**Kick-off: planetary gear reducer for robot axes**

Builders of robot arms and rotary tables need a compact planetary gear reducer, coaxial with its servo motor and with a turning flange for the load. Plan for 600 a year. Factory cost should stay under €950.

**Performance**
- Ratio 125 to 1; 250 N m rated and 415 N m peak at the output.
- Motor: 750 W, 2.4 N m at 3,000 rpm. Its drive limits the peak to 3.6 N m.
- Backlash no more than 12 arcmin at the output.
- The flange carries 1,750 N radially, 50 mm in front of its face, together with 2,500 N axially, for 20,000 hours at 24 rpm.

**Interfaces**
- Output: 80 mm face to ISO 9409-1, with a 40 H7 recess. A 6 H7 dowel hole and seven M6 threads share eight equal places on a 63 mm circle. More threads are allowed.
- Machine frame: 110 H7 bore and eight M5 screws on a 135 mm circle. The output face stands 27 mm in front of the frame's mounting face.
- Motor: 80 mm square flange, 70 mm spigot 3 mm high, plain 19 mm shaft 40 mm long, four M5 screws on a 90 mm circle.

**Limits**
- At most 160 mm across, 220 mm from output face to motor face, and 12 kg.
- Gear room to IP54, in factory dust and splashes, with no relubrication.
- The customer fits and changes the motor without opening the gear room.

**Our shop**
We are a turning and gear-cutting shop. We can cut internal teeth only where the tool passes right through the workpiece, and we cannot finish tooth flanks after hardening.

The designer's answer:

**What the torque does inside**

The motor's 2.4 N m times 125 is 300 N m, so 250 N m needs 83% efficiency. Three spur stages at about 97% each give 91%, before the drag of seals and bearings. The hard cases are the 415 N m peak in the last stage and the overhung load on the flange. The input end carries only 3.6 N m but runs at 3,000 rpm.

**Three equal stages in one ring**

Two stages would need 11.2 to 1 each. In a ring of 96 teeth the sun would then have nine or ten teeth, undercut by the hob, on a root under 8 mm in diameter. Three stages of 5 to 1 give exactly 125. Each has a sun of 24 teeth, planets of 36 and the ring of 96, all module 1, with the planets on a 30 mm orbit.

Equal stages also serve the cost aim. One hob cuts every sun and planet, and one ring serves all three stages. The faces widen toward the output: 10, 14 and 22 mm.

Sun plus ring is 120 teeth, which divides by three and by four, so either number of planets can stand evenly. The first two stages have three. Three in the last stage would each load their pin with 415 / (3 × 0.030) = 4,610 N; four bring that to 3,460 N. Three would also need faces 29 mm wide for the same load per millimetre. Five do not fit: their centres would be 35 mm apart, and a planet is 38 mm across.

**The ring belongs in the housing**

A separate ring would need a joint that carries nearly the whole output torque. We cut the teeth into the housing instead, so the reaction goes straight to the mounting flange and the rear cover holds only the motor's torque.

The broach must pass right through. The teeth's root circle is 98.5 mm, so it stays inside the 100 mm bearing bore, the 100 mm register for the cover and the M102 thread. The ends of the teeth then serve as the output bearing's stop. The housing is 42CrMo4, turned from tempered hollow bar, and its teeth are induction-hardened to run against hard planets.

**Backlash without ground flanks**

Grinding flanks outside would cost more than the 12 arcmin limit asks for. The output stage counts in full, the second by a fifth and the first by a twenty-fifth, so the tight mesh goes where it counts: 0.06 mm in the output stage, 0.08 and 0.10 mm in the faster ones. At the 30 mm orbit these give 6.9 + 1.8 + 0.5 arcmin. The needles' 0.01 mm of play adds 1.4, for 10.6 in all.

Suns and planets are 16MnCr5, hobbed and case-hardened. At rated torque each output sun mesh carries 250 / 5 / 0.012 / 4 = 1,042 N. Over 22 mm that is about 860 MPa of contact stress if the planets share evenly.

**Carriers that find their own centre**

The first two carriers have no bearings. They float on their teeth, and a bush at each sun's nose takes end thrust with 0.25 mm of play. The journals allow 0.1 mm of float each way. The second and output suns carry their teeth on into the driving carrier as a pressed spline, so no separate coupling is needed.

Each planet runs on 18 needles, 2.5 mm thick, round a pin of 100Cr6. A caged bearing would carry fewer rollers in the same bore. The output pin, taken as a 23.2 mm beam with its peak load in the middle, bends to 3,460 × 23.2 / 4 / 169 = 119 MPa. A back plate of C45, cut by laser and bored, supports the pins' far ends.

**One bearing for the overhung load**

Two angular contact bearings of 70 × 100 × 16 would take 32 mm of length and need their preload set. One preloaded crossed roller bearing, 70 × 100 × 13, takes 13 mm. The load acts 75.5 mm from its middle, a moment of 132 N m. The equivalent load is 1,750 + 2 × 132 / 0.0842 + 0.45 × 2,500, or about 6,000 N. Against 19.4 kN that gives 50 million turns, or 34,000 hours at 24 rpm.

A ring nut clamps the outer ring and carries the output seal. Flange and carrier clamp the inner ring. The flange's seat is 0.5 mm shorter than the ring and the carrier's spigot stops 0.5 mm short of its socket, so the screws always clamp the ring and nothing is shimmed.

Four M6 screws give 55 kN. Friction on the ring's face holds 55 kN × 0.12 × 37.8 mm = 250 N m, about the rated torque with nothing to spare. Four 8 mm dowels on a 34 mm circle take the peak alone: 6,100 N each, or 121 MPa in shear. Their holes are reamed through both pieces together, which makes flange and carrier a numbered pair. One dowel stands 5 degrees off, so the pair joins only as reamed.

On the output face, four extra M6 threads make eleven. At 10 kN each they hold 416 N m by friction; seven would hold 265. Against the 415 N m peak even eleven leave nothing to spare, so we must specify class 12.9 at 14 N m, as in the carrier: 13.75 kN each, or 570 N m.

**A motor that comes off with the gears shut**

The input hub runs in two 35 × 55 × 10 ball bearings in the rear cover. It is solid between the first sun's bore and the motor's, so grease cannot pass. A slit collar with two opposed M6 screws closes the hub on the plain shaft. Two opposed screws keep it balanced, and two 15 mm holes in the adapter reach them. Holding 3.6 N m on a 19 mm shaft takes about 3.2 kN of grip at a friction of 0.12.

Cover and adapter are 6061-T6, turned and anodised. In steel, their roughly 410 cm³ would add about 2 kg and use up the mass allowance. The adapter's screw heads lie outside the motor's recess but under its 80 mm flange, so the motor covers them.

**Making 600 a year**

At this number we turn from bar and buy no casting patterns. Tool money goes into the broaches, the hob and one stamping die for the washers, at 20 per gearbox or 12,000 a year. Bearings, needles, bushes, seals, O-rings, circlips, dowels and screws are catalogue parts. There are no cables or hoses, and the suns fill the centre, so none can pass through.

**Assembly and service**

The output unit is built first and enters from the pilot end, followed by the nut and seal. The second and first stages drop in from the rear with 80 g of grease for life. The cover follows with the hub already in it, then collar and adapter. To change a motor, the customer loosens the two clamp screws through the holes and removes four M5 screws.

**Check against the brief**

- Ratio: met, 125 to 1.
- Rated and peak torque: to be tested. At 91%, 3.6 N m gives only 410; the buyer must say whether 415 is to be delivered or only borne. Contact stress rises to about 1,100 MPa at peak with even sharing, and sharing will not be perfect.
- Backlash: to be tested. 10.6 arcmin is nominal, and 1.4 is left for scatter in unground teeth. A tight mesh may have only about 0.01 mm left after hardening. The same 0.05 mm the other way makes 0.11 mm, or 12.6 arcmin in the output stage alone: a miss, unless suns and planets are measured after hardening and matched.
- Flange load: not yet shown. The bearing's 34,000 hours leave out preload and shocks, and 17% more load cuts them to 20,000; its life must be worked out with the maker's preload. The life of gears and needles is to be tested.
- Size: met, 145 of 160 mm across and 195.5 of 220 mm long.
- Mass: about 10 kg by estimate; to be weighed.
- Output, frame and motor interfaces: met as drawn, but the 40 H7 recess counts on the carrier's screws closing it by 0.01 mm and must be gauged once assembled.
- IP54 and grease for life: to be tested. The clamp's room is closed only once the motor is on and the customer has plugged both access holes.
- Motor change with the gear room shut: met.
- Cost: not costed, so the €950 stays open until parts and machining are priced. The shared ring, equal stages, unground flanks and shim-free bearing serve it; the paired reaming works against it.

design.py (build123d, millimetres) builds the pieces and their assembly, and ends with product, the parts list, where each made piece names the folder of its shop programs. Its other words: bodies: what moves as one, the first standing still; joins: how the copies of a body hold; joints: a tree, each at 0 in the pose drawn; couples: gears, screws, belts and cables; order: each copy with the way it comes from, and how far; show: about six seconds of the product at work; stands: false if it is held, hung or bolted down; mounted: what a wall, door or bench holds; planet: wheels on a carrier; part_of: the larger machine; yearly: how many are made in a year; spec: the ratings, loads, sizes and flows of such a product; tools: tool points with their payload; tolerances: datums, sizes and fits that matter, by piece. Part 1 of 2:

FILE: design.py
"""Three-stage planetary servo gearbox, size 120, flange output: 125 to 1, 250 N m.

Every piece has its axis along its own z, which points from the output toward the motor.
A name that ends in _AT is a station: a distance from the output face.
The motor, with its brake, encoder and screws, is the user's; its drive must limit it to 3.6 N m, for the output's peak of 415 N m.
The gear room takes 80 g of grease for life, two fifths of its free space.
"""
import math
from collections import namedtuple

from build123d import *


# ---- Shop sizes
BREAK = 0.3  # broken edges
LEAD = 0.5  # lead-in of seats and spigots
SPIGOT_PLAY = 0.04  # off the spigot's diameter
PILOT_PLAY = 0.02  # off a pilot or a seal's track: within h7, and a bearing passes without scoring it
SEAT_FIT = 0.01  # k5, over the bore of a ball bearing; the outer rings are a push fit in H7
CLIP_PLAY = 0.05  # between a circlip and what it holds, so that it always enters its groove
RELIEF_W, RELIEF_DEPTH = 1.5, 0.3  # grinding and thread relief at shoulders
SEAL_LEAD, SEAL_LEAD_ANGLE, SEAL_SUNK = 1, 20, 0.3  # the mouth of a lip seal's bore
PITCH = {4: 0.7, 5: 0.8, 6: 1.0}  # metric coarse threads
CLEARANCE = {4: 4.5, 5: 5.5, 6: 6.6}
DRILL_POINT = 140

# ---- Housing
HOUSING_AT = 6
PILOT_D, PILOT_L = 110, 21  # h7, enters the machine frame
CONE_L, CONE_ANGLE = 6, 10
MOUNT_D, MOUNT_T = 145, 14
BARREL_D, BARREL_L = 120, 78
HOUSING_L = PILOT_L + MOUNT_T + BARREL_L
PILOT_FIT_D = PILOT_D - PILOT_PLAY
CONE_D = PILOT_FIT_D - 2 * CONE_L * math.tan(math.radians(CONE_ANGLE))
MOUNT_CIRCLE, MOUNT_HOLES, MOUNT_SCREW = 135, 8, 5  # the frame size's flange pattern
MOUNT_MOUTH_D, MOUNT_MOUTH_ANGLE = 6.3, 118  # both mouths are broken with a drill's point, which reaches down beside the barrel
REGISTER_D, REGISTER_L = 100, 4.5  # H7, takes the cover's spigot
AXIS_HEIGHT = MOUNT_D / 2

# ---- Output flange, ISO 9409-1 with a 63 circle
OUTPUT_D = 80
OUTPUT_TRACK_D = OUTPUT_D - PILOT_PLAY
OUTPUT_CIRCLE, OUTPUT_PLACES, OUTPUT_SCREW = 63, 8, 6  # the dowel hole and seven threads, and four more between them
OUTPUT_THREAD_L = 12
OUTPUT_DOWEL_D, OUTPUT_DOWEL_L = 6, 8  # H7
OUTPUT_RECESS_D, OUTPUT_RECESS_L = 40, 8  # H7 once assembled
OUTPUT_RECESS_BORE = OUTPUT_RECESS_D + 0.02  # the carrier's screws close it again by 0.01

# ---- Rear cover
COVER_AT = HOUSING_AT + HOUSING_L
COVER_T = 8
NECK_D, NECK_L = 100, 18.5
SQUARE = 90
COVER_L = COVER_T + NECK_L
SPIGOT_L, SPIGOT_BORE = 4, 88
NOSE_D, NOSE_L = 60, 11  # centres the adapter
ORING_BORE, ORING_CORD = 97, 1.5
ORING_GROOVE_D, ORING_GROOVE_W, ORING_LAND = 97.7, 2, 1  # 23% squeeze
COVER_CIRCLE, COVER_SCREWS, COVER_SCREW, COVER_SCREW_L = 109, 8, 5, 10  # 4 N m
COVER_COUNTERBORE_D, COVER_COUNTERBORE_L = 9, 5.2
COVER_THREAD_L = 9
DOWEL_D, DOWEL_L, DOWEL_LEAD, DOWEL_SEAT = 4, 10, 0.63, 6  # ISO 8734, clocks cover and adapter
DOWEL_TIGHT, DOWEL_LOOSE = 3.98, 4.1  # reamed to P7; drilled, since the spigots do the centring

# ---- Motor adapter, for an 80 frame servo: shaft 19, spigot 70, four M5 on 90
ADAPTER_AT = COVER_AT + COVER_L
ADAPTER_L, FOOT_L = 50, 4
CORNER_D, FLARE_ANGLE, FLARE_R = 120, 20, 3
FLARE_END = FOOT_L + (CORNER_D - NECK_D) / 2 * math.tan(math.radians(FLARE_ANGLE))
LENGTH = ADAPTER_AT + ADAPTER_L
ACCESS_D, CLAMP_AT, CLAMP_OFFSET = 15, 176, 15
MOTOR_SHAFT_D, MOTOR_SPIGOT_D, MOTOR_SPIGOT_L = 19, 70, 5
MOTOR_PLAY = 0.03  # makes the shaft's bore F7 and the spigot's recess G7
MOTOR_BORE_D, MOTOR_RECESS_D = MOTOR_SHAFT_D + MOTOR_PLAY, MOTOR_SPIGOT_D + MOTOR_PLAY
MOTOR_CIRCLE, MOTOR_SCREWS, MOTOR_SCREW, MOTOR_THREAD_L = 90, 4, 5, 12
ADAPTER_CIRCLE, ADAPTER_SCREWS, ADAPTER_SCREW, ADAPTER_SCREW_L = 82, 4, 5, 50  # 4 N m
ADAPTER_SCREW_ANGLE = 33  # the counterbores lie outside the recess, under the motor's 80 square flange, and miss the access holes
ADAPTER_COUNTERBORE_D, ADAPTER_COUNTERBORE_L = 9, 10
ADAPTER_THREAD_L = 12  # in the cover's neck
ADAPTER_DOWEL_ANGLE = 60

# ---- Clamp
CLAMP_D, CLAMP_SEAT_W, CLAMP_SEAT, CLAMP_HOLE = 44, 11, 7.5, 6.5
CLAMP_W, CLAMP_GAP, CLAMP_HINGE = 18, 2, 3
CLAMP_BORE, CLAMP_PLAY = 22, 0.03  # the play comes off the hub's sleeve, and the collar's nickel takes 0.01 of it
CLAMP_SCREW, CLAMP_SCREW_L = 6, 20  # class 12.9, drawn up in turn to 17 N m; the tips stay inside the collar's rim
SLEEVE_END = 3  # beyond the collar, for the circlip that keeps it before the access holes when it is slack

# ---- Bought bearings, seals, circlips and bushes, to their catalogue sizes
Bearing = namedtuple("Bearing", "bore outer width ball balls")
CrossedRollers = namedtuple("CrossedRollers", "bore outer width pitch roller")
Seal = namedtuple("Seal", "bore outer width")
Circlip = namedtuple("Circlip", "thick groove slot lug back hole gap")
OUTPUT_BEARING = CrossedRollers(70, 100, 13, 84.2, 4.9)  # of the preloaded class; 19.4 kN dynamic, 27.7 kN and 1166 N m static
INPUT_BEARING = Bearing(35, 55, 10, 5.5, 14)  # 61907
OUTPUT_SEAL = Seal(OUTPUT_D, 95, 8)  # the slim size; it goes on over a sleeve
INPUT_SEAL = Seal(INPUT_BEARING.bore, 52, 7)
COVER_CLIP = Circlip(2, 58, 2.15, 6.8, 5, 2.5, 7.8)  # DIN 472 55 x 2
HUB_CLIP = Circlip(1.5, 33, 1.6, 5.6, 3.9, 2.5, 5)  # DIN 471 35 x 1.5
COLLAR_CLIP = Circlip(1.2, 21, 1.3, 4.2, 2.8, 2, 3.6)  # DIN 471 22 x 1.2
BUSH_BORE, BUSH_D, BUSH_L, BUSH_FLANGE_D, BUSH_FLANGE_T = 8, 12, 8, 16, 2
NEEDLE_D, NEEDLES = 2.5, 18  # DIN 5402-3, a full set
NEEDLE_PLAY = 0.01  # set by the needles' grade

# ---- Output bearing: flange and carrier clamp its inner ring, and the bearing nut its outer ring against the ends of the ring's teeth
BEARING_AT = 19
RING_AT = BEARING_AT + OUTPUT_BEARING.width
OUTPUT_SEAT_D = OUTPUT_BEARING.bore - 0.02  # g5: the carrier's screws swell it evenly by 0.01, and a tighter seat would add to the preload
NIP = 0.5  # the seat is this much shorter than the inner ring, so that the screws clamp a ring of any tolerance and the spigot never bottoms
FLANGE_L = RING_AT - NIP
RING_CLEAR = 1  # carrier and nut each stand back from the ring that they don't clamp

# ---- Joint of flange and carrier: friction alone holds the rated torque, and the dowels alone the peak
SOCKET_D, SOCKET_L = 56, 7  # H7, in the flange; it takes the carrier's spigot
SOCKET_AT = FLANGE_L - SOCKET_L
CARRIER_CIRCLE, CARRIER_SCREWS, CARRIER_SCREW, CARRIER_SCREW_L = 42, 4, CLAMP_SCREW, CLAMP_SCREW_L  # the same screw as the clamp's; 14 N m, 55 kN in all
CARRIER_COUNTERBORE_D, CARRIER_COUNTERBORE_L, CARRIER_THREAD_L = 11, 7.5, 10
DRIVE_CIRCLE, DRIVE_DOWEL_SEAT = 34, 10.5  # the dowels are shut in between the flange and the rims of the planets' washers
DRIVE_HOLE_L = DRIVE_DOWEL_SEAT + 1  # a long dowel doesn't bottom, and so stays under the carrier's floor
DRIVE_ANGLES = (5, 90, 180, 270)  # one dowel stands off, so that the pair goes together only as it was reamed
DRIVE_DOWEL_D, DRIVE_DOWEL_L, DRIVE_DOWEL_LEAD = 8, 30, 1.6  # ISO 8735
DRIVE_DOWEL_SCREW, DRIVE_DOWEL_THREAD_L, DRIVE_DOWEL_FLAT = 5, 8, 0.15  # a thread to draw it by, and a flat that vents the blind hole
DRIVE_DOWEL_FIT = 0.01  # m6, over holes that are reamed through carrier and flange in one pass; the two then stay a pair

# ---- Bearing nut: it also carries the output seal, and an O-ring like the cover's
NUT_D, NUT_PITCH, NUT_THREAD_L = 102, 1, 6.5  # M102 x 1, whose crests clear bearing and O-ring; 250 N m, 20 kN
NUT_ROOM_L = 8.5  # the housing's thread with its relief
NUT_L = BEARING_AT - HOUSING_AT
NUT_BORE, NUT_FACE_D = 82, 93
NUT_SLOTS, NUT_SLOT_W, NUT_SLOT_D, NUT_SLOT_R = 6, 8, 92, 2.5  # behind the seal, for a lug socket

# ---- Input bearing stack and hub, from the cover's joint face
INPUT_BEARING_Z = 7
COVER_SHOULDER_Z = INPUT_BEARING_Z + 2 * INPUT_BEARING.width
COVER_CLIP_Z, HUB_CLIP_Z = INPUT_BEARING_Z - CLIP_PLAY - COVER_CLIP.thick, COVER_SHOULDER_Z + CLIP_PLAY
COVER_SHOULDER_D, INPUT_SEAL_Z = 49, 30
HUB_SEAT_D, HUB_TRACK_D = INPUT_BEARING.bore + SEAT_FIT, INPUT_BEARING.bore - PILOT_PLAY
HUB_COLLAR_D, HUB_TRACK_END = 40, 38
HUB_CONE_D, HUB_CONE_L = 32, 4  # leads the seal's lip on
HUB_NECK_D, SLEEVE_D = 24, CLAMP_BORE - CLAMP_PLAY
SLEEVE_Z = CLAMP_AT - CLAMP_W / 2 - COVER_AT
COLLAR_CLIP_Z = SLEEVE_Z + CLAMP_W + CLIP_PLAY
HUB_L = SLEEVE_Z + CLAMP_W + SLEEVE_END
MOTOR_BORE_L = 35  # ends 42.5 below the motor face
SLIT_W, SLIT_L = 1, 26
SHANK_BORE, SHANK_BORE_L, SHANK_L = 16, 12, 10  # ground to H6; the first sun's shank ends short of the bearing seat, which it would swell
SHANK_D = SHANK_BORE + 0.03  # ground, and pressed in: it holds 20 N m at its loosest, against the motor's 3.6

# ---- Gears: spur, 1 + 96 / 24 = 5 to 1 a stage
MODULE, PRESSURE_ANGLE = 1, 20
SUN_TEETH, PLANET_TEETH = 24, 36  # hobbed and case-hardened, with their flanks not ground
RING_TEETH = SUN_TEETH + 2 * PLANET_TEETH
THINNING = 0.035  # on the teeth of suns and ring; the planets' teeth take the rest of each stage's backlash
RING_BORE = 94.5  # the ring's tips, cut back to clear the planets' root fillets
ORBIT = MODULE * (SUN_TEETH + PLANET_TEETH) / 2
SUN_D, PLANET_D = MODULE * (SUN_TEETH + 2), MODULE * (PLANET_TEETH + 2)
STAGE_RATIO = 1 + RING_TEETH / SUN_TEETH
SPLINE_D, SPLINE_BORE = 25, 23  # the sun's teeth with their tips turned down
SPLINE_PRESS = 0.06  # on the ground tips

# ---- Carriers
PIN_D, PIN_LEAD, PIN_LEAD_ANGLE = 12, 0.8, 20
PIN_PLAY = 0.02  # off the pin: its fit in the back plate
PIN_PRESS = 0.04  # ground to IT5, in a hole bored to IT6
RACE_D = PIN_D - PIN_PLAY
PIN_SEAT_D, PLANET_BORE = RACE_D - PIN_PRESS, RACE_D + 2 * NEEDLE_D + NEEDLE_PLAY
PLANET_BORE_UNDER = 0.012  # the bore's band lies under its size, like the pin's h6, since the needles' grades can only add play
WASHER_D, WASHER_BORE, WASHER_T = 22, 12.1, 0.46
SIDE_ROOM = 0.6  # on each side of a planet, for its washer and end play
CAGE_D, WINDOW_W, POST_CIRCLE, POST_FILLET = 86, 40, 72, 0.76
BOSS_D, BOSS_L, PLATE_BORE = 36, 3.5, 38  # a boss holds each sun, and reaches into the back plate
BUSH_SUNK, BUSH_RECESS_D, BUSH_SEAT_L = 1.8, 17, 7
FLOAT = 0.25  # end play at each thrust bush; the three take up the tolerances of the whole stack
JOURNAL_D, JOURNAL_L = 7.8, 7  # lets sun and carrier float 0.1 each way, and centre themselves on the teeth
HEAD_SUNK = 0.1

# floor_at: the face that the planets stand on; seat: how deep the pins are pressed in; plate: the back plate's gauge
# backlash: of each mesh, more in the faster stages; with the needles' play it comes to 10.6 arcmin at the output
Stage = namedtuple("Stage", "name planets width backlash floor_at seat pin plate screw screw_l thread_l")
FIRST = Stage("First", 3, 10, 0.1, 103.5, 5, 19, 3.42, 4, 10, 8)
SECOND = Stage("Second", 3, 14, 0.08, 79.2, 6, 24, 3.42, 4, 10, 8)
OUTPUT = Stage("Output", 4, 22, 0.06, 44.5, 10.5, 38, 4.76, 5, 12, 9)
STAGES = (FIRST, SECOND, OUTPUT)


# ---- Sizes and patterns that follow from these

def post_height(stage):
    return stage.width + 2 * SIDE_ROOM


def boss_at(stage):
    """The front face of a floating carrier."""
    return stage.floor_at - stage.seat - BOSS_L


def sun_at(stage):
    """The front face of a sun's teeth."""
    return stage.floor_at - BUSH_SUNK + BUSH_FLANGE_T + FLOAT


def sun_lengths(stage):
    """A sun's length to the shoulder of its spline or shank, and to its rear face."""
    if stage is FIRST:
        shoulder = COVER_AT - BOSS_L - sun_at(stage)
        return shoulder, shoulder + SHANK_L
    driver = STAGES[STAGES.index(stage) - 1]
    return boss_at(driver) - sun_at(stage), driver.floor_at - BUSH_SUNK - sun_at(stage)


def tail_d(stage):
    """The first sun has a plain shank, the others a spline."""
    return SHANK_D if stage is FIRST else SPLINE_D


def countersink_d(screw):
    """Takes an ISO 10642 head just below the face."""
    return 2.24 * screw + 2 * HEAD_SUNK


def drilled(screw, thread_l):
    """Depth of the tap drill under a blind thread."""
    return thread_l + 3 * PITCH[screw]


def point_length(drill, angle=DRILL_POINT):
    return drill / 2 / math.tan(math.radians(angle / 2))


def taper(length, angle):
    """What a cone of that half angle gains in diameter."""
    return 2 * length * math.tan(math.radians(angle))


def seal_mouth(seal, z, way):
    """The corners of a seal bore's lead-in, from the face at z inward."""
    return [(seal.outer + taper(SEAL_LEAD, SEAL_LEAD_ANGLE), z), (seal.outer, z + way * SEAL_LEAD)]


def polar(radius, angle):
    return radius * math.cos(math.radians(angle)), radius * math.sin(math.radians(angle))


def circle_of(diameter, count, between=False, start=0):
    """Evenly spaced points, the first at the angle start from +x or half a step on."""
    return [polar(diameter / 2, start + (k + between / 2) * 360 / count) for k in range(count)]


def pin_points(stage):
    return circle_of(2 * ORBIT, stage.planets)


def post_points(stage):
    return circle_of(POST_CIRCLE, stage.planets, between=True)


MOUNT_POINTS = circle_of(MOUNT_CIRCLE, MOUNT_HOLES)
COVER_POINTS = circle_of(COVER_CIRCLE, COVER_SCREWS, between=True)
CARRIER_POINTS = circle_of(CARRIER_CIRCLE, CARRIER_SCREWS, between=True)
DRIVE_POINTS = [polar(DRIVE_CIRCLE / 2, angle) for angle in DRIVE_ANGLES]
ADAPTER_POINTS = circle_of(ADAPTER_CIRCLE, ADAPTER_SCREWS, start=ADAPTER_SCREW_ANGLE)
MOTOR_POINTS = circle_of(MOTOR_CIRCLE, MOTOR_SCREWS, between=True)
OUTPUT_DOWEL_POINT, *OUTPUT_POINTS = circle_of(OUTPUT_CIRCLE, OUTPUT_PLACES) + circle_of(OUTPUT_CIRCLE, OUTPUT_PLACES, between=True)[::2]
COVER_DOWEL_POINT = polar(COVER_CIRCLE / 2, 0)
ADAPTER_DOWEL_POINT = polar(ADAPTER_CIRCLE / 2, ADAPTER_DOWEL_ANGLE)

# Involute flanks run from radius foot to head; arcs through the radii low and high join them. phase: teeth from +x to the first.
Teeth = namedtuple("Teeth", "count thickness low foot head high phase")


def hobbed(count, thinning):
    radius, alpha = MODULE * count / 2, math.radians(PRESSURE_ANGLE)
    foot = math.hypot(radius * math.cos(alpha), radius * math.sin(alpha) - MODULE / math.sin(alpha))
    return Teeth(count, math.pi * MODULE / 2 - thinning, radius - 1.25 * MODULE, foot, radius + MODULE, radius + MODULE, 0)


def planet_teeth(stage):
    return hobbed(PLANET_TEETH, stage.backlash - THINNING)


SUN = hobbed(SUN_TEETH, THINNING)
RING_R = MODULE * RING_TEETH / 2
RING_GAPS = Teeth(RING_TEETH, math.pi * MODULE / 2 + THINNING, RING_R - MODULE, RING_R - MODULE, RING_R + MODULE, RING_R + 1.25 * MODULE, 0.5)
SPLINE_GAPS = SUN._replace(low=SUN.foot, head=(SPLINE_D - SPLINE_PRESS) / 2, high=(SPLINE_D - SPLINE_PRESS) / 2)


def tooth_points(teeth, k, steps=4):
    """Tooth k, anticlockwise: its rising flank, its crest, its falling flank, and the bottom of the gap after it."""
    alpha = math.radians(PRESSURE_ANGLE)
    base, middle = MODULE * teeth.count / 2 * math.cos(alpha), (k + teeth.phase) * 360 / teeth.count

    def half_angle(radius):
        roll = math.acos(base / radius)
        return math.degrees(teeth.thickness / (MODULE * teeth.count) + math.tan(alpha) - alpha - math.tan(roll) + roll)

    radii = [teeth.foot + (teeth.head - teeth.foot) * i / steps for i in range(steps + 1)]
    rising = [polar(r, middle - half_angle(r)) for r in radii]
    falling = [polar(r, middle + half_angle(r)) for r in reversed(radii)]
    return rising, polar(teeth.high, middle), falling, polar(teeth.low, middle + 180 / teeth.count)


def chamfered(corners):
    """Corners (diameter, z) or (diameter, z, chamfer) of an outline, as points (radius, z)."""
    plain, points = [Vector(c[0] / 2, c[1]) for c in corners], []
    for k, corner in enumerate(corners):
        if len(corner) > 2:
            points += [plain[k] + (plain[n % len(plain)] - plain[k]).normalized() * corner[2] for n in (k - 1, k + 1)]
        else:
            points.append(plain[k])
    return [(p.X, p.Y) for p in points]


# ---- Sketches and features that several pieces share

def half_section(*corners):
    """The sketch of a turned shape."""
    with BuildSketch(Plane.XZ) as section:
        with BuildLine():
            Polyline(*chamfered(corners), close=True)
        make_face()
    return section.sketch


def groove_section(inner_d, outer_d, z, width):
    return half_section((inner_d, z), (outer_d, z), (outer_d, z + width), (inner_d, z + width))


def tooth_outline(teeth, z=0):
    with BuildSketch(Plane.XY.offset(z)) as outline:
        with BuildLine():
            for k in range(teeth.count):
                rising, crest, falling, bottom = tooth_points(teeth, k)
                Spline(*rising)
                ThreePointArc(rising[-1], crest, falling[0])
                Spline(*falling)
                ThreePointArc(falling[-1], bottom, tooth_points(teeth, k + 1)[0][0])
        make_face()
    return outline.sketch


def window(stage, top):
    """The slot for one planet, from the centre outward, to subtract; the posts stand between the slots."""
    with BuildPart() as slot:
        with BuildSketch(Plane.YZ):
            with Locations((0, top)):
                RectangleRounded(WINDOW_W, 2 * post_height(stage), POST_FILLET)
        extrude(amount=CAGE_D)
    return slot.part


def places(points, z, up=True):
    """Mouths of holes in a face at z that looks toward the motor, or toward the output."""
    return Locations(*[Location((x, y, z), (0 if up else 180, 0, 0)) for x, y in points])


def blind_hole(diameter, depth, lead=BREAK, point=0):
    """A blind hole with a chamfered mouth, to subtract; without a drill's point its floor is a stop."""
    with BuildPart() as hole:
        revolve(half_section((0, 0), (diameter + 2 * lead, 0), (diameter, -lead), (diameter, -depth), (0, -depth - point)), Axis.Z)
    return hole.part


def tapped_hole(screw, thread_l):
    """A blind thread at its major diameter over its tap drill, to subtract."""
    core, depth = screw - PITCH[screw], drilled(screw, thread_l)
    with BuildPart() as hole:
        revolve(half_section((0, 0), (screw + 2 * BREAK, 0), (screw, -BREAK), (screw, -thread_l), (core, -thread_l), (core, -depth), (0, -depth - point_length(core))), Axis.Z)
    return hole.part


# ---- Made pieces

def make_housing():
    """z = 0 is the pilot's face."""
    mount_back, ring_z, ring_end = PILOT_L + MOUNT_T, RING_AT - HOUSING_AT, HOUSING_L - REGISTER_L
    with BuildPart() as housing:
        revolve(half_section(
            (NUT_D, 0, LEAD), (CONE_D, 0, BREAK), (PILOT_FIT_D, CONE_L), (PILOT_FIT_D, PILOT_L),
            (MOUNT_D, PILOT_L, BREAK), (MOUNT_D, mount_back, BREAK), (BARREL_D, mount_back), (BARREL_D, HOUSING_L, BREAK),
            (REGISTER_D, HOUSING_L, LEAD), (REGISTER_D, ring_end), (RING_BORE, ring_end, LEAD),
            (RING_BORE, ring_z, BREAK), (OUTPUT_BEARING.outer, ring_z),
            *reversed(seal_mouth(OUTPUT_BEARING, NUT_ROOM_L, 1)), (NUT_D, NUT_ROOM_L)), Axis.Z)
        for d, end in ((NUT_D, NUT_ROOM_L), (OUTPUT_BEARING.outer, ring_z)):
            revolve(groove_section(RING_BORE, d + 2 * RELIEF_DEPTH, end - RELIEF_W, RELIEF_W), Axis.Z, mode=Mode.SUBTRACT)
        for z, up in ((PILOT_L, False), (mount_back, True)):
            with places(MOUNT_POINTS, z, up):
                CounterSinkHole(CLEARANCE[MOUNT_SCREW] / 2, MOUNT_MOUTH_D / 2, MOUNT_T, MOUNT_MOUTH_ANGLE)
        with places(COVER_POINTS, HOUSING_L):
            add(tapped_hole(COVER_SCREW, COVER_THREAD_L), mode=Mode.SUBTRACT)
        with places([COVER_DOWEL_POINT], HOUSING_L):
            add(blind_hole(DOWEL_TIGHT, DOWEL_SEAT), mode=Mode.SUBTRACT)
        # One ring serves all stages, and the ends of its teeth stop the output bearing
        extrude(tooth_outline(RING_GAPS), HOUSING_L, mode=Mode.SUBTRACT)
    return housing.part


def make_output_flange():
    """Output face, seal track and bearing seat in one piece; z = 0 is the output face."""
    with BuildPart() as flange:
        revolve(half_section(
            (0, OUTPUT_RECESS_L), (OUTPUT_RECESS_BORE, OUTPUT_RECESS_L), (OUTPUT_RECESS_BORE, 0, LEAD), (OUTPUT_TRACK_D, 0, LEAD),
            (OUTPUT_TRACK_D, BEARING_AT, BREAK), (OUTPUT_SEAT_D, BEARING_AT), (OUTPUT_SEAT_D, FLANGE_L, LEAD),
            (SOCKET_D, FLANGE_L, LEAD), (SOCKET_D, SOCKET_AT), (0, SOCKET_AT)), Axis.Z)
        revolve(groove_section(OUTPUT_BEARING.bore - 2 * RELIEF_DEPTH, OUTPUT_D, BEARING_AT, RELIEF_W), Axis.Z, mode=Mode.SUBTRACT)
        with places(OUTPUT_POINTS, 0, up=False):
            add(tapped_hole(OUTPUT_SCREW, OUTPUT_THREAD_L), mode=Mode.SUBTRACT)
        with places([OUTPUT_DOWEL_POINT], 0, up=False):
            add(blind_hole(OUTPUT_DOWEL_D, OUTPUT_DOWEL_L), mode=Mode.SUBTRACT)
        with places(CARRIER_POINTS, SOCKET_AT):
            add(tapped_hole(CARRIER_SCREW, CARRIER_THREAD_L), mode=Mode.SUBTRACT)
        with places(DRIVE_POINTS, SOCKET_AT):
            add(blind_hole(DRIVE_DOWEL_D, DRIVE_HOLE_L), mode=Mode.SUBTRACT)
    return flange.part


def make_output_carrier():
    """The planets' cage; z = 0 is the face that clamps the inner ring. It has no bearing seat for its pressed pins to swell."""
    floor, spigot = OUTPUT.floor_at - RING_AT, SOCKET_D - SPIGOT_PLAY
    top = floor + post_height(OUTPUT)
    with BuildPart() as carrier:
        revolve(half_section(
            (0, -SOCKET_L), (spigot, -SOCKET_L, LEAD), (spigot, 0), (OUTPUT_D, 0), (OUTPUT_D, RING_CLEAR),
            (CAGE_D, RING_CLEAR, BREAK), (CAGE_D, top, BREAK), (0, top)), Axis.Z)
        with PolarLocations(0, OUTPUT.planets):
            add(window(OUTPUT, top), mode=Mode.SUBTRACT)
        with places(pin_points(OUTPUT), floor):
            add(blind_hole(PIN_SEAT_D, OUTPUT.seat), mode=Mode.SUBTRACT)
        with places([(0, 0)], floor):
            Hole(BUSH_RECESS_D / 2, BUSH_SUNK)
        with places([(0, 0)], floor - BUSH_SUNK):
            add(blind_hole(BUSH_D, BUSH_SEAT_L, LEAD), mode=Mode.SUBTRACT)
        with places(post_points(OUTPUT), top):
            add(tapped_hole(OUTPUT.screw, OUTPUT.thread_l), mode=Mode.SUBTRACT)
        with places(CARRIER_POINTS, floor):
            Hole(CLEARANCE[CARRIER_SCREW] / 2, floor + SOCKET_L)
            Hole(CARRIER_COUNTERBORE_D / 2, CARRIER_COUNTERBORE_L)
        with places(DRIVE_POINTS, floor):
            CounterSinkHole(DRIVE_DOWEL_D / 2, DRIVE_DOWEL_D / 2 + BREAK, floor + SOCKET_L, 90)
    return carrier.part


def make_bearing_nut():
    """z = 0 lies in the pilot's face. Its nose runs in the bearing's bore, and so centres the seal."""
    nose, seal_end, web_end = OUTPUT_BEARING.outer - SPIGOT_PLAY, SEAL_SUNK + OUTPUT_SEAL.width, NUT_L - RING_CLEAR
    with BuildPart() as nut:
        revolve(half_section(
            *reversed(seal_mouth(OUTPUT_SEAL, 0, 1)), (NUT_D, 0, LEAD), (NUT_D, NUT_THREAD_L, LEAD), (nose, NUT_THREAD_L), (nose, NUT_L, BREAK),
            (NUT_FACE_D, NUT_L), (NUT_FACE_D, web_end), (NUT_BORE, web_end, BREAK), (NUT_BORE, seal_end, BREAK), (OUTPUT_SEAL.outer, seal_end)), Axis.Z)
        revolve(groove_section(ORING_GROOVE_D, NUT_D, NUT_L - ORING_LAND - ORING_GROOVE_W, ORING_GROOVE_W), Axis.Z, mode=Mode.SUBTRACT)
        with BuildSketch():
            with PolarLocations(NUT_SLOT_D / 4, NUT_SLOTS):
                RectangleRounded(NUT_SLOT_D / 2, NUT_SLOT_W, NUT_SLOT_R)
        extrude(amount=NUT_L, mode=Mode.SUBTRACT)
    return nut.part


def floating_carrier(stage):
    """z = 0 is the face of the boss that takes the next sun."""
    floor = BOSS_L + stage.seat
    top = floor + post_height(stage)
    with BuildPart() as carrier:
        revolve(half_section(
            (SPLINE_BORE, 0, LEAD), (BOSS_D, 0, BREAK), (BOSS_D, BOSS_L), (CAGE_D, BOSS_L, BREAK), (CAGE_D, top, BREAK), (SPLINE_BORE, top)), Axis.Z)
        with PolarLocations(0, stage.planets):
            add(window(stage, top), mode=Mode.SUBTRACT)
        with places(pin_points(stage), floor):
            add(blind_hole(PIN_SEAT_D, stage.seat), mode=Mode.SUBTRACT)
        with places(post_points(stage), top):
            add(tapped_hole(stage.screw, stage.thread_l), mode=Mode.SUBTRACT)
        extrude(tooth_outline(SPLINE_GAPS), floor, mode=Mode.SUBTRACT)
    return carrier.part


def make_first_carrier():
    return floating_carrier(FIRST)


def make_second_carrier():
    return floating_carrier(SECOND)


def back_plate(stage):
    with BuildPart() as plate:
        with BuildSketch():
            Circle(CAGE_D / 2)
            Circle(PLATE_BORE / 2, mode=Mode.SUBTRACT)
        extrude(amount=stage.plate)
        with places(pin_points(stage), stage.plate):
            Hole(PIN_D / 2)
        with places(post_points(stage), stage.plate):
            CounterSinkHole(CLEARANCE[stage.screw] / 2, countersink_d(stage.screw) / 2, counter_sink_angle=90)
    return plate.part


def make_back_plate():
    return back_plate(FIRST)


def make_output_back_plate():
    return back_plate(OUTPUT)


def sun_gear(stage):
    """z = 0 is the front face of the teeth: the journal stands before it, the spline or shank behind."""
    (shoulder, end), tail = sun_lengths(stage), tail_d(stage)
    with BuildPart() as sun:
        revolve(half_section(
            (0, -JOURNAL_L), (JOURNAL_D, -JOURNAL_L, LEAD), (JOURNAL_D, 0), (SUN_D, 0, LEAD),
            (SUN_D, shoulder), (tail, shoulder), (tail, end, LEAD), (0, end)), Axis.Z)
        revolve(groove_section(JOURNAL_D - 2 * RELIEF_DEPTH, SUN_D, -RELIEF_W, RELIEF_W), Axis.Z, mode=Mode.SUBTRACT)
        revolve(groove_section(tail - 2 * RELIEF_DEPTH, SUN_D, shoulder, RELIEF_W), Axis.Z, mode=Mode.SUBTRACT)
        extrude(tooth_outline(SUN, -JOURNAL_L), JOURNAL_L + end, mode=Mode.INTERSECT)
        if stage is not FIRST:
            with places([(0, 0)], end):
                add(blind_hole(BUSH_D, BUSH_SEAT_L, LEAD, point_length(BUSH_D)), mode=Mode.SUBTRACT)
    return sun.part


def make_first_sun():
    return sun_gear(FIRST)


def make_second_sun():
    return sun_gear(SECOND)


def make_output_sun():
    return sun_gear(OUTPUT)


def planet_gear(stage):
    with BuildPart() as planet:
        revolve(half_section((PLANET_BORE, 0, BREAK), (PLANET_D, 0, LEAD), (PLANET_D, stage.width, LEAD), (PLANET_BORE, stage.width, BREAK)), Axis.Z)
        extrude(tooth_outline(planet_teeth(stage)), stage.width, mode=Mode.INTERSECT)
    return planet.part


def make_first_planet():
    return planet_gear(FIRST)


def make_second_planet():
    return planet_gear(SECOND)


def make_output_planet():
    return planet_gear(OUTPUT)


def planet_pin(stage):
    tip = RACE_D - taper(PIN_LEAD, PIN_LEAD_ANGLE)
    with BuildPart() as pin:
        revolve(half_section((0, 0), (tip, 0), (RACE_D, PIN_LEAD), (RACE_D, stage.pin - PIN_LEAD), (tip, stage.pin), (0, stage.pin)), Axis.Z)
    return pin.part


def make_first_pin():
    return planet_pin(FIRST)


def make_second_pin():
    return planet_pin(SECOND)


def make_output_pin():
    return planet_pin(OUTPUT)


def make_planet_washer():
    with BuildPart() as washer:
        with BuildSketch():
            Circle(WASHER_D / 2)
            Circle(WASHER_BORE / 2, mode=Mode.SUBTRACT)
        extrude(amount=WASHER_T)
    return washer.part


def make_input_hub():
    """z = 0 lies in the cover's joint face. The web between the sun's bore and the motor's keeps the grease in."""
    bottom, cone_end, groove_end = SHANK_BORE_L - BOSS_L, HUB_TRACK_END + HUB_CONE_L, HUB_CLIP_Z + HUB_CLIP.thick
    with BuildPart() as hub:
        revolve(half_section(
            (0, bottom), (SHANK_BORE, bottom), (SHANK_BORE, -BOSS_L, LEAD),
            (BOSS_D, -BOSS_L, BREAK), (BOSS_D, 0), (HUB_COLLAR_D, 0, LEAD), (HUB_COLLAR_D, INPUT_BEARING_Z), (HUB_SEAT_D, INPUT_BEARING_Z),
            (HUB_SEAT_D, groove_end), (HUB_TRACK_D, groove_end), (HUB_TRACK_D, HUB_TRACK_END), (HUB_CONE_D, cone_end),
            (HUB_NECK_D, cone_end), (HUB_NECK_D, SLEEVE_Z), (SLEEVE_D, SLEEVE_Z), (SLEEVE_D, HUB_L, BREAK),
            (MOTOR_BORE_D, HUB_L, LEAD), (MOTOR_BORE_D, HUB_L - MOTOR_BORE_L), (0, HUB_L - MOTOR_BORE_L)), Axis.Z)
        revolve(groove_section(0, SHANK_BORE + 2 * RELIEF_DEPTH, bottom - RELIEF_W, RELIEF_W), Axis.Z, mode=Mode.SUBTRACT)
        revolve(groove_section(INPUT_BEARING.bore - 2 * RELIEF_DEPTH, HUB_COLLAR_D, INPUT_BEARING_Z, RELIEF_W), Axis.Z, mode=Mode.SUBTRACT)
        revolve(groove_section(HUB_CLIP.groove, HUB_COLLAR_D, groove_end - HUB_CLIP.slot, HUB_CLIP.slot), Axis.Z, mode=Mode.SUBTRACT)
        revolve(groove_section(COLLAR_CLIP.groove, HUB_NECK_D, SLEEVE_Z + CLAMP_W, COLLAR_CLIP.slot), Axis.Z, mode=Mode.SUBTRACT)
        with BuildSketch(Plane.XY.offset(HUB_L)):
            Rectangle(HUB_SEAT_D, SLIT_W)
        extrude(amount=-SLIT_L, mode=Mode.SUBTRACT)
    return hub.part


def make_clamp_collar():
    """Two opposed screws keep it balanced; the slit crosses both and leaves a hinge. z = 0 is the plane of the screws."""
    with BuildPart() as collar:
        revolve(half_section((CLAMP_BORE, -CLAMP_W / 2, LEAD), (CLAMP_D, -CLAMP_W / 2, BREAK), (CLAMP_D, CLAMP_W / 2, BREAK), (CLAMP_BORE, CLAMP_W / 2, LEAD)), Axis.Z)
        for turn in (0, 180):
            split = Plane.XZ.rotated((0, 0, turn))
            with BuildSketch(split.offset(CLAMP_SEAT)):
                SlotCenterPoint((-CLAMP_D / 2, 0), (-CLAMP_OFFSET, 0), CLAMP_SEAT_W)
            extrude(amount=CLAMP_D, mode=Mode.SUBTRACT)
            for hole, way in ((CLAMP_HOLE, 1), (CLAMP_SCREW, -1)):
                with BuildSketch(split):
                    with Locations((-CLAMP_OFFSET, 0)):
                        Circle(hole / 2)
                extrude(amount=way * CLAMP_D, mode=Mode.SUBTRACT)
        with BuildSketch():
            with Locations((-CLAMP_HINGE, 0)):
                Rectangle(CLAMP_D, CLAMP_GAP)
        extrude(amount=CLAMP_W, both=True, mode=Mode.SUBTRACT)
    return collar.part


def make_rear_cover():
    """z = 0 is the face that bears on the housing."""
    spigot, nose, nose_end = REGISTER_D - SPIGOT_PLAY, NOSE_D - SPIGOT_PLAY, COVER_L + NOSE_L
    with BuildPart() as cover:
        revolve(half_section(
            (INPUT_BEARING.outer, 0, LEAD), (SPIGOT_BORE, 0), (SPIGOT_BORE, -SPIGOT_L, BREAK), (spigot, -SPIGOT_L, BREAK), (spigot, 0),
            (BARREL_D, 0), (BARREL_D, COVER_T, BREAK), (NECK_D, COVER_T), (NECK_D, COVER_L), (nose, COVER_L), (nose, nose_end, LEAD),
            *seal_mouth(INPUT_SEAL, nose_end, -1), (INPUT_SEAL.outer, INPUT_SEAL_Z), (COVER_SHOULDER_D, INPUT_SEAL_Z),
            (COVER_SHOULDER_D, COVER_SHOULDER_Z), (INPUT_BEARING.outer, COVER_SHOULDER_Z)), Axis.Z)
        revolve(groove_section(ORING_GROOVE_D, BARREL_D, ORING_LAND - SPIGOT_L, ORING_GROOVE_W), Axis.Z, mode=Mode.SUBTRACT)
        revolve(groove_section(COVER_SHOULDER_D, COVER_CLIP.groove, COVER_CLIP_Z, COVER_CLIP.slot), Axis.Z, mode=Mode.SUBTRACT)
        with BuildSketch(Plane.XY.offset(COVER_T)):
            Circle(BARREL_D)
            Rectangle(SQUARE, SQUARE, mode=Mode.SUBTRACT)
        extrude(amount=NECK_L, mode=Mode.SUBTRACT)
        with places(COVER_POINTS, COVER_T):
            Hole(CLEARANCE[COVER_SCREW] / 2, COVER_T)
            Hole(COVER_COUNTERBORE_D / 2, COVER_COUNTERBORE_L)
        with places([COVER_DOWEL_POINT], COVER_T):
            Hole(DOWEL_LOOSE / 2, COVER_T)
        with places(ADAPTER_POINTS, COVER_L):
            add(tapped_hole(ADAPTER_SCREW, ADAPTER_THREAD_L), mode=Mode.SUBTRACT)
        with places([ADAPTER_DOWEL_POINT], COVER_L):
            add(blind_hole(DOWEL_TIGHT, DOWEL_SEAT), mode=Mode.SUBTRACT)
    return cover.part


def make_motor_adapter():
    """z = 0 is the foot, which bears on the cover's neck."""
    recess = ADAPTER_L - MOTOR_SPIGOT_L
    with BuildPart() as adapter:
        revolve(half_section(
            (NOSE_D, 0, LEAD), (NECK_D, 0), (NECK_D, FOOT_L), (CORNER_D, FLARE_END), (CORNER_D, ADAPTER_L),
            (MOTOR_RECESS_D, ADAPTER_L, LEAD), (MOTOR_RECESS_D, recess), (NOSE_D, recess)), Axis.Z)
        fillet(adapter.edges().filter_by(GeomType.CIRCLE).group_by(SortBy.RADIUS)[-1].sort_by(Axis.Z)[0], FLARE_R)
        with BuildSketch():
            Rectangle(SQUARE, SQUARE)
        extrude(amount=ADAPTER_L, mode=Mode.INTERSECT)
        for side in (1, -1):
            with BuildSketch(Plane.XZ):
                with Locations((-side * CLAMP_OFFSET, CLAMP_AT - ADAPTER_AT)):
                    Circle(ACCESS_D / 2)
            extrude(amount=side * SQUARE, mode=Mode.SUBTRACT)
        with places(ADAPTER_POINTS, ADAPTER_L):
            CounterBoreHole(CLEARANCE[ADAPTER_SCREW] / 2, ADAPTER_COUNTERBORE_D / 2, ADAPTER_COUNTERBORE_L)
        with places(MOTOR_POINTS, ADAPTER_L):
            add(tapped_hole(MOTOR_SCREW, MOTOR_THREAD_L), mode=Mode.SUBTRACT)
        with places([ADAPTER_DOWEL_POINT], 0, up=False):
            add(blind_hole(DOWEL_LOOSE, DOWEL_SEAT, point=point_length(DOWEL_LOOSE)), mode=Mode.SUBTRACT)
    return adapter.part


# ---- Bought pieces

def bearing_ring(bearing, outer):
    middle = (bearing.bore + bearing.outer) / 2
    small, large = (middle + 0.6 * bearing.ball, bearing.outer) if outer else (bearing.bore, middle - 0.6 * bearing.ball)
    with BuildPart() as ring:
        with BuildSketch(Plane.XZ) as section:
            with Locations(((small + large) / 4, bearing.width / 2)):
                Rectangle((large - small) / 2, bearing.width)
            chamfer(section.vertices(), 0.04 * bearing.width)
            with Locations((middle / 2, bearing.width / 2)):
                Circle(0.52 * bearing.ball, mode=Mode.SUBTRACT)
        revolve(axis=Axis.Z)
    return ring.part


def bearing_balls(bearing):
    radius = (bearing.bore + bearing.outer) / 4
    with BuildPart() as balls:
        with BuildSketch(Plane.XZ):  # the cage
            with Locations((radius, bearing.width / 2 + 0.2 * bearing.ball)):
                Rectangle(0.35 * bearing.ball, 0.8 * bearing.ball)
        revolve(axis=Axis.Z)
        with Locations((0, 0, bearing.width / 2)):
            with PolarLocations(radius, bearing.balls):
                Sphere(bearing.ball / 2)
    return balls.part


def crossed_roller_ring(bearing, outer):
    """The outer ring has the V of the rollers' track; the rollers are drawn as one ridge on the inner ring."""
    middle, half, gap, edge = bearing.width / 2, 0.707 * bearing.roller, 0.5, 0.05 * bearing.width
    if outer:
        seat, lip = bearing.outer, bearing.pitch + gap
        track = [(lip, middle + half), (lip + 2 * half, middle), (lip, middle - half)]
    else:
        seat, lip = bearing.bore, bearing.pitch - gap
        track = [(lip, middle + half), (bearing.pitch, middle + half), (bearing.pitch + 2 * half, middle), (bearing.pitch, middle - half), (lip, middle - half)]
    with BuildPart() as ring:
        revolve(half_section((lip, 0), (seat, 0, edge), (seat, bearing.width, edge), (lip, bearing.width), *track), Axis.Z)
        if outer:  # the seam between its halves
            revolve(groove_section(seat - edge, seat, middle - edge / 2, edge), Axis.Z, mode=Mode.SUBTRACT)
    return ring.part


def make_output_bearing_outer_ring():
    return crossed_roller_ring(OUTPUT_BEARING, outer=True)


def make_output_bearing_inner_ring():
    return crossed_roller_ring(OUTPUT_BEARING, outer=False)


def make_input_bearing_outer_ring():
    return bearing_ring(INPUT_BEARING, outer=True)


def make_input_bearing_inner_ring():
    return bearing_ring(INPUT_BEARING, outer=False)


def make_input_bearing_balls():
    return bearing_balls(INPUT_BEARING)


def needle_set(stage):
    """0.2 shorter than the planet. They are greased into its bore round a loading plug, which the pin pushes out."""
    with BuildPart() as needles:
        with BuildSketch():
            with PolarLocations((RACE_D + PLANET_BORE) / 4, NEEDLES):
                Circle(NEEDLE_D / 2)
        extrude(amount=stage.width / 2 - 0.1, both=True)
    return needles.part


def make_first_needles():
    return needle_set(FIRST)


def make_second_needles():
    return needle_set(SECOND)


def make_output_needles():
    return needle_set(OUTPUT)


def lip_seal(size):
    """The air side, with its dust lip, lies on z = 0; the sprung lip faces the grease."""
    radius, width = (size.bore - PILOT_PLAY) / 2, size.width
    room = size.outer / 2 - radius
    case = [(0.93, 0), (1, 0.1), (1, 0.9), (0.93, 1), (0.76, 1), (0.72, 0.95), (0.72, 0.28)]
    lip = [(0.3, 0.28), (0.25, 0.42), (0.3, 0.56), (0.3, 0.76), (0.36, 0.8), (0.36, 0.88), (0.3, 0.95), (0.23, 0.95), (0, 0.72), (0.205, 0.28)]
    lip += [(0.14, 0.2), (0, 0.06), (0.04, 0)]
    with BuildPart() as seal:
        with BuildSketch(Plane.XZ):
            with BuildLine():
                Polyline(*[(radius + a * room, b * width) for a, b in case], *[(radius + a * width, b * width) for a, b in lip], close=True)
            make_face()
            with Locations((radius + 0.34 * width, 0.66 * width)):
                Circle(0.07 * width)  # the garter spring
        revolve(axis=Axis.Z)
    return seal.part


def make_output_seal():
    return lip_seal(OUTPUT_SEAL)


def make_input_seal():
    return lip_seal(INPUT_SEAL)


def bore_circlip(clip):
    outer = clip.groove / 2
    reach, across = outer - clip.lug + clip.hole, clip.gap / 2 + clip.hole
    turn = math.asin(across / reach)
    with BuildPart() as ring:
        with BuildSketch() as flat:
            Circle(outer + clip.back)
            with Locations((0, -0.2 * clip.back)):
                Circle(outer - 0.8 * clip.back, mode=Mode.SUBTRACT)  # it thins toward its lugs
            with Locations(Rot(0, 0, math.degrees(turn))):
                with Locations((-clip.gap / 4, -outer)):
                    Rectangle(2 * clip.hole + clip.gap / 2, 2 * clip.lug)
            mirror(about=Plane.YZ)
            Circle(outer, mode=Mode.INTERSECT)
            Rectangle(clip.gap, 2 * outer, align=(Align.CENTER, Align.MAX), mode=Mode.SUBTRACT)
            fillet(flat.vertices(), 0.2 * clip.back)
            with Locations(*[(side * across, -reach * math.cos(turn)) for side in (-1, 1)]):
                Circle(clip.hole / 2, mode=Mode.SUBTRACT)  # for the pliers
        extrude(amount=clip.thick)
    return ring.part


def shaft_circlip(clip):
    inner, across = clip.groove / 2, clip.gap / 2 + clip.hole
    with BuildPart() as ring:
        with BuildSketch() as flat:
            with Locations((0, 0.2 * clip.back)):
                Circle(inner + 0.8 * clip.back)  # it thins toward its lugs
            with Locations((-across, -0.6 * inner), (across, -0.6 * inner)):
                Rectangle(2 * clip.hole, inner + clip.lug, align=(Align.CENTER, Align.MAX))
            Circle(inner + clip.lug, mode=Mode.INTERSECT)
            Circle(inner, mode=Mode.SUBTRACT)
            Rectangle(clip.gap, inner + 2 * clip.lug, align=(Align.CENTER, Align.MAX), mode=Mode.SUBTRACT)
            fillet(flat.vertices(), 0.15 * clip.back)
            down = math.sqrt((inner + clip.lug - clip.hole) ** 2 - across**2)
            with Locations((-across, -down), (across, -down)):
                Circle(clip.hole / 2, mode=Mode.SUBTRACT)  # for the pliers
        extrude(amount=clip.thick)
    return ring.part


def make_cover_circlip():
    return bore_circlip(COVER_CLIP)


def make_collar_circlip():
    return shaft_circlip(COLLAR_CLIP)


def make_hub_circlip():
    return shaft_circlip(HUB_CLIP)


def make_thrust_bush():
    """The flange's underside lies on z = 0."""
    end, edge = BUSH_FLANGE_T - BUSH_L, 0.4
    with BuildPart() as bush:
        revolve(half_section(
            (BUSH_BORE, end, edge), (BUSH_D, end, edge), (BUSH_D, 0), (BUSH_FLANGE_D, 0),
            (BUSH_FLANGE_D, BUSH_FLANGE_T, edge), (BUSH_BORE, BUSH_FLANGE_T, edge)), Axis.Z)
    return bush.part


def dowel_pin(d, length, lead):
    """ISO 8734, and the body of ISO 8735."""
    with BuildPart() as dowel:
        revolve(half_section((0, 0), (d - taper(lead, 15), 0), (d, lead), (d, length, BREAK), (0, length)), Axis.Z)
    return dowel.part


def make_dowel():
    return dowel_pin(DOWEL_D, DOWEL_L, DOWEL_LEAD)


def make_drive_dowel():
    with BuildPart() as dowel:
        add(dowel_pin(DRIVE_DOWEL_D + DRIVE_DOWEL_FIT, DRIVE_DOWEL_L, DRIVE_DOWEL_LEAD))
        split(bisect_by=Plane.YZ.offset(DRIVE_DOWEL_FLAT - DRIVE_DOWEL_D / 2))
        with places([(0, 0)], DRIVE_DOWEL_L):
            add(tapped_hole(DRIVE_DOWEL_SCREW, DRIVE_DOWEL_THREAD_L), mode=Mode.SUBTRACT)
    return dowel.part


def make_o_ring():
    with BuildPart() as ring:
        Torus((ORING_BORE + ORING_CORD) / 2, ORING_CORD / 2)
    return ring.part


def cap_screw(d, length):
    """ISO 4762."""
    head, key = {5: (8.5, 4), 6: (10, 5)}[d]
    with BuildPart() as screw:
        revolve(half_section((0, -length), (d, -length, 0.1 * d), (d, 0), (head, 0), (head, d, 0.08 * d), (0, d)), Axis.Z)
        with BuildSketch(Plane.XY.offset(d)):
            RegularPolygon(key / 2, 6, major_radius=False)
        extrude(amount=-0.55 * d, mode=Mode.SUBTRACT)
    return screw.part


def countersunk_screw(d, length):
    """ISO 10642."""
    key = {4: 2.5, 5: 3}[d]
    with BuildPart() as screw:
        revolve(half_section((0, -length), (d, -length, 0.1 * d), (d, -0.62 * d), (2.24 * d, 0), (0, 0)), Axis.Z)
        with BuildSketch():
            RegularPolygon(key / 2, 6, major_radius=False)
        extrude(amount=-0.44 * d, mode=Mode.SUBTRACT)
    return screw.part


def make_cover_screw():
    return cap_screw(COVER_SCREW, COVER_SCREW_L)


def make_adapter_screw():
    return cap_screw(ADAPTER_SCREW, ADAPTER_SCREW_L)


def make_carrier_screw():
    return cap_screw(CARRIER_SCREW, CARRIER_SCREW_L)


def make_clamp_screw():
    return cap_screw(CLAMP_SCREW, CLAMP_SCREW_L)


def make_plate_screw():
    return countersunk_screw(FIRST.screw, FIRST.screw_l)


def make_output_plate_screw():
    return countersunk_screw(OUTPUT.screw, OUTPUT.screw_l)


# ---- Assembly: the output face lies at x = 0 and the motor toward -x; a piece's own +x points up

CENTRE_LINE = Plane(origin=(0, 0, AXIS_HEIGHT), x_dir=(0, 0, 1), z_dir=(-1, 0, 0)).location


def at(station, point=(0, 0), turn=0):
    return CENTRE_LINE * Pos(*point, station) * Rot(0, 0, turn)


def plate_at(stage):
    return stage.floor_at + post_height(stage)


def on_pins(stage, station, turn=0):
    return [at(station, point, turn) for point in pin_points(stage)]


def planet_places(stage):
    """Each planet is turned half a tooth, so that a gap faces the sun."""
    return on_pins(stage, stage.floor_at + SIDE_ROOM, 180 / PLANET_TEETH)


def needle_places(stage):
    return on_pins(stage, stage.floor_at + post_height(stage) / 2)


def pin_places(stage):
    return on_pins(stage, stage.floor_at - stage.seat)


def washer_places(stage):
    return on_pins(stage, stage.floor_at) + on_pins(stage, plate_at(stage) - WASHER_T)


def screw_places(stage):
    return [at(plate_at(stage) + stage.plate - HEAD_SUNK, point) for point in post_points(stage)]


def copies(piece, spots):
    return [spot * piece for spot in spots]

if __name__ == "__main__":
    input_bearings = [at(COVER_AT + INPUT_BEARING_Z + k * INPUT_BEARING.width) for k in range(2)]
    o_rings = [at(COVER_AT - SPIGOT_L + ORING_LAND + ORING_GROOVE_W / 2), at(BEARING_AT - ORING_LAND - ORING_GROOVE_W / 2)]
    assembly = Compound(children=[
        at(HOUSING_AT) * make_housing(),  # Housing-1
        at(COVER_AT) * make_rear_cover(),  # Rear cover-1
        at(ADAPTER_AT) * make_motor_adapter(),  # Motor adapter-1
        at(0) * make_output_flange(),  # Output flange-1
        at(RING_AT) * make_output_carrier(),  # Output carrier-1
        at(boss_at(SECOND)) * make_second_carrier(),  # Second carrier-1
        at(boss_at(FIRST)) * make_first_carrier(),  # First carrier-1
        at(plate_at(OUTPUT)) * make_output_back_plate(),  # Output back plate-1
        *copies(make_back_plate(), [at(plate_at(FIRST)), at(plate_at(SECOND))]),  # Back plate
        at(sun_at(FIRST)) * make_first_sun(),  # First sun-1
        at(sun_at(SECOND)) * make_second_sun(),  # Second sun-1
        at(sun_at(OUTPUT)) * make_output_sun(),  # Output sun-1
        *copies(make_first_planet(), planet_places(FIRST)),  # First planet
        *copies(make_second_planet(), planet_places(SECOND)),  # Second planet
        *copies(make_output_planet(), planet_places(OUTPUT)),  # Output planet
        *copies(make_first_pin(), pin_places(FIRST)),  # First pin
        *copies(make_second_pin(), pin_places(SECOND)),  # Second pin
        *copies(make_output_pin(), pin_places(OUTPUT)),  # Output pin
        *copies(make_first_needles(), needle_places(FIRST)),  # First needles
        *copies(make_second_needles(), needle_places(SECOND)),  # Second needles
        *copies(make_output_needles(), needle_places(OUTPUT)),  # Output needles
        *copies(make_planet_washer(), [spot for stage in STAGES for spot in washer_places(stage)]),  # Planet washer
        *copies(make_plate_screw(), screw_places(FIRST) + screw_places(SECOND)),  # Plate screw
        *copies(make_output_plate_screw(), screw_places(OUTPUT)),  # Output plate screw
        *copies(make_thrust_bush(), [at(stage.floor_at - BUSH_SUNK) for stage in STAGES]),  # Thrust bush
        *copies(make_carrier_screw(), [at(OUTPUT.floor_at - CARRIER_COUNTERBORE_L, point) for point in CARRIER_POINTS]),  # Carrier screw
        *copies(make_drive_dowel(), [at(SOCKET_AT - DRIVE_DOWEL_SEAT, point, angle) for point, angle in zip(DRIVE_POINTS, DRIVE_ANGLES)]),  # Drive dowel
        at(BEARING_AT) * make_output_bearing_outer_ring(),  # Output bearing outer ring-1
        at(BEARING_AT) * make_output_bearing_inner_ring(),  # Output bearing inner ring-1
        at(HOUSING_AT) * make_bearing_nut(),  # Bearing nut-1
        at(HOUSING_AT + SEAL_SUNK) * make_output_seal(),  # Output seal-1
        at(COVER_AT) * make_input_hub(),  # Input hub-1
        *copies(make_input_bearing_outer_ring(), input_bearings),  # Input bearing outer ring
        *copies(make_input_bearing_inner_ring(), input_bearings),  # Input bearing inner ring
        *copies(make_input_bearing_balls(), input_bearings),  # Input bearing balls
        at(COVER_AT + COVER_CLIP_Z) * make_cover_circlip(),  # Cover circlip-1
        at(COVER_AT + HUB_CLIP_Z) * make_hub_circlip(),  # Hub circlip-1
        at(COVER_AT + INPUT_SEAL_Z + INPUT_SEAL.width) * Rot(180, 0, 0) * make_input_seal(),  # Input seal-1
        *copies(make_o_ring(), o_rings),  # O-ring
        at(CLAMP_AT) * make_clamp_collar(),  # Clamp collar-1
        at(COVER_AT + COLLAR_CLIP_Z) * make_collar_circlip(),  # Collar circlip-1
        *copies(make_clamp_screw(), [at(CLAMP_AT, turn=turn) * Location((-CLAMP_OFFSET, -CLAMP_SEAT, 0), (90, 0, 0)) for turn in (0, 180)]),  # Clamp screw
        *copies(make_dowel(), [at(COVER_AT - DOWEL_SEAT, COVER_DOWEL_POINT), at(ADAPTER_AT - DOWEL_SEAT, ADAPTER_DOWEL_POINT)]),  # Dowel
        *copies(make_cover_screw(), [at(COVER_AT + COVER_T - COVER_COUNTERBORE_L, point) for point in COVER_POINTS]),  # Cover screw
        *copies(make_adapter_screw(), [at(LENGTH - ADAPTER_COUNTERBORE_L, point) for point in ADAPTER_POINTS]),  # Adapter screw
    ])


# ---- The product

TO_OUTPUT, TO_MOTOR = [1, 0, 0], [-1, 0, 0]
RATIO = STAGE_RATIO ** len(STAGES)
RATED_TORQUE, MOTOR_TORQUE = 250, 2.4  # N m, at the output and from a 750 W servo
RADIAL_LOAD, AXIAL_LOAD, OVERHANG = 1750, 2500, 50  # N, together, and mm before the flange: 34,000 hours at 24 rpm, where 20,000 are asked
OUTPUT_BEARING_NAME = "crossed roller bearing 70 x 100 x 13, split outer ring, 27.7 kN"


def named(piece, count, first=1):
    return [f"{piece}-{first + k}" for k in range(count)]


def spot(station, point=(0, 0)):
    return [round(v, 4) for v in at(station, point).position]


def made(name, material, finish, **more):
    return {name: {"folder": name.lower().replace(" ", "_"), "material": material, "finish": finish, **more}}


def nut_thread(male, length):
    return [{"male": male, "d": NUT_D, "pitch": NUT_PITCH, "from": [0, 0, 0], "to": [0, 0, length]}]


def bought(name, what, material, finish, grams, **more):
    return {name: {"bought": what, "material": material, "finish": finish, "grams": grams, **more}}


def bought_bearing(name, what, cage, outer, inner, balls):
    return {**bought(f"{name} outer ring", what, "bearing steel", "ground steel", outer),
            **bought(f"{name} inner ring", what, "bearing steel", "ground steel", inner),
            **bought(f"{name} balls", what, f"steel balls in a {cage} cage", cage, balls)}


def bearing_parts(name, k):
    return [f"{name} {part}-{k}" for part in ("outer ring", "inner ring", "balls")]


def turning_parts(name):
    return named(f"{name} inner ring", 2) + named(f"{name} balls", 2)


def put(parts, way, travel):
    return {"put": [parts] if isinstance(parts, str) else parts, "from": way, "travel": travel}


def stage_parts(stage):
    """The copies of one stage, by kind."""
    k, n = STAGES.index(stage), stage.planets
    before = sum(s.planets for s in STAGES[:k])
    return {
        "carrier": f"{stage.name} carrier-1", "sun": f"{stage.name} sun-1", "bush": f"Thrust bush-{k + 1}",
        "plate": "Output back plate-1" if stage is OUTPUT else f"Back plate-{k + 1}",
        "screws": named("Output plate screw", n) if stage is OUTPUT else named("Plate screw", n, before + 1),
        "pins": named(f"{stage.name} pin", n), "planets": named(f"{stage.name} planet", n), "needles": named(f"{stage.name} needles", n),
        "front washers": named("Planet washer", n, 2 * before + 1), "rear washers": named("Planet washer", n, 2 * before + n + 1),
    }


def cage(stage):
    parts = stage_parts(stage)
    return [parts["carrier"], parts["bush"], parts["plate"], *parts["screws"], *parts["pins"], *parts["front washers"], *parts["rear washers"]]


def planet_steps(stage):
    """Each planet is loaded with its needles first, and goes on its pin as one."""
    parts = stage_parts(stage)
    loaded = [{"group": f"loaded {planet}", "steps": [{"put": [planet]}, put(needles, TO_MOTOR, 25)]} for planet, needles in zip(parts["planets"], parts["needles"])]
    return [put(parts["front washers"], TO_MOTOR, 45), *loaded, *[put(f"@{group['group']}", TO_MOTOR, 45) for group in loaded],
            *[put(parts[kind], TO_MOTOR, 45) for kind in ("rear washers", "plate", "screws")]]


def pin_steps(stage):
    return [put(stage_parts(stage)[kind], TO_MOTOR, 45) for kind in ("bush", "pins")]


JOINT_SCREWS, DRIVE_DOWELS = named("Carrier screw", CARRIER_SCREWS), named("Drive dowel", len(DRIVE_POINTS))
CARRIER_AXES = ("first carrier", "second carrier", "output")
# Each planet's name as a body and joint, with its stage, its carrier's axis and its number
PLANETS = [(f"{stage.name.lower()} planet {k + 1}", stage, axis, k) for stage, axis in zip(STAGES, CARRIER_AXES) for k in range(stage.planets)]

product = {
    "name": "Three-stage planetary servo gearbox, size 120, flange output, 125 to 1",
    "yearly": 600,
    "pieces": {
        **made("Housing", "alloy steel 42CrMo4", "#b4cbc6 paint", threads=nut_thread(False, NUT_ROOM_L - RELIEF_W)),
        **made("Rear cover", "aluminium 6061-T6", "#f4f4ea anodised aluminium"),
        **made("Motor adapter", "aluminium 6061-T6", "#f4f4ea anodised aluminium"),
        **made("Output flange", "alloy steel 42CrMo4", "#b4cbc6 ground steel"),
        **made("Output carrier", "alloy steel 42CrMo4", "steel"),
        **made("Second carrier", "alloy steel 42CrMo4", "steel"),
        **made("First carrier", "alloy steel 42CrMo4", "steel"),
        **made("Output back plate", "steel C45", "steel"),
        **made("Back plate", "steel C45", "steel"),
        **{name: piece for stage in STAGES for name, piece in {
            **made(f"{stage.name} sun", "case-hardening steel 16MnCr5", "steel"),
            **made(f"{stage.name} planet", "case-hardening steel 16MnCr5", "steel"),
            **made(f"{stage.name} pin", "bearing steel 100Cr6", "ground steel"),
            **bought(f"{stage.name} needles", f"needle bearing, full set of {NEEDLES} needle rollers DIN 5402-3 {NEEDLE_D} x {stage.width - 0.2}",
                     "bearing steel 100Cr6", "bright steel", round(0.68 * stage.width, 1))}.items()},
        **made("Planet washer", "spring steel", "steel"),
        **made("Bearing nut", "steel C45", "blackened steel", threads=nut_thread(True, NUT_THREAD_L)),
        **made("Input hub", "alloy steel 42CrMo4", "ground steel"),
        **made("Clamp collar", "alloy steel 42CrMo4", "#e8e8e0 nickel steel"),
        **bought("Output bearing outer ring", OUTPUT_BEARING_NAME, "bearing steel", "ground steel", 199.7),
        **bought("Output bearing inner ring", OUTPUT_BEARING_NAME, "bearing steel", "ground steel", 150.3),
        **bought_bearing("Input bearing", "deep groove ball bearing 61907, 35 x 55 x 10", "steel", 38, 27, 12),
        **bought("Output seal", "rotary shaft seal 80 x 95 x 8, type AS, nbr", "rubber NBR", "black rubber", 36),
        **bought("Input seal", "rotary shaft seal 35 x 52 x 7, type AS, fkm", "rubber FKM", "brown rubber", 20),
        **bought("Cover circlip", "bore circlip DIN 472 55 x 2, groove 58 x 2.15", "spring steel", "blackened spring steel", 10, flexible=True),
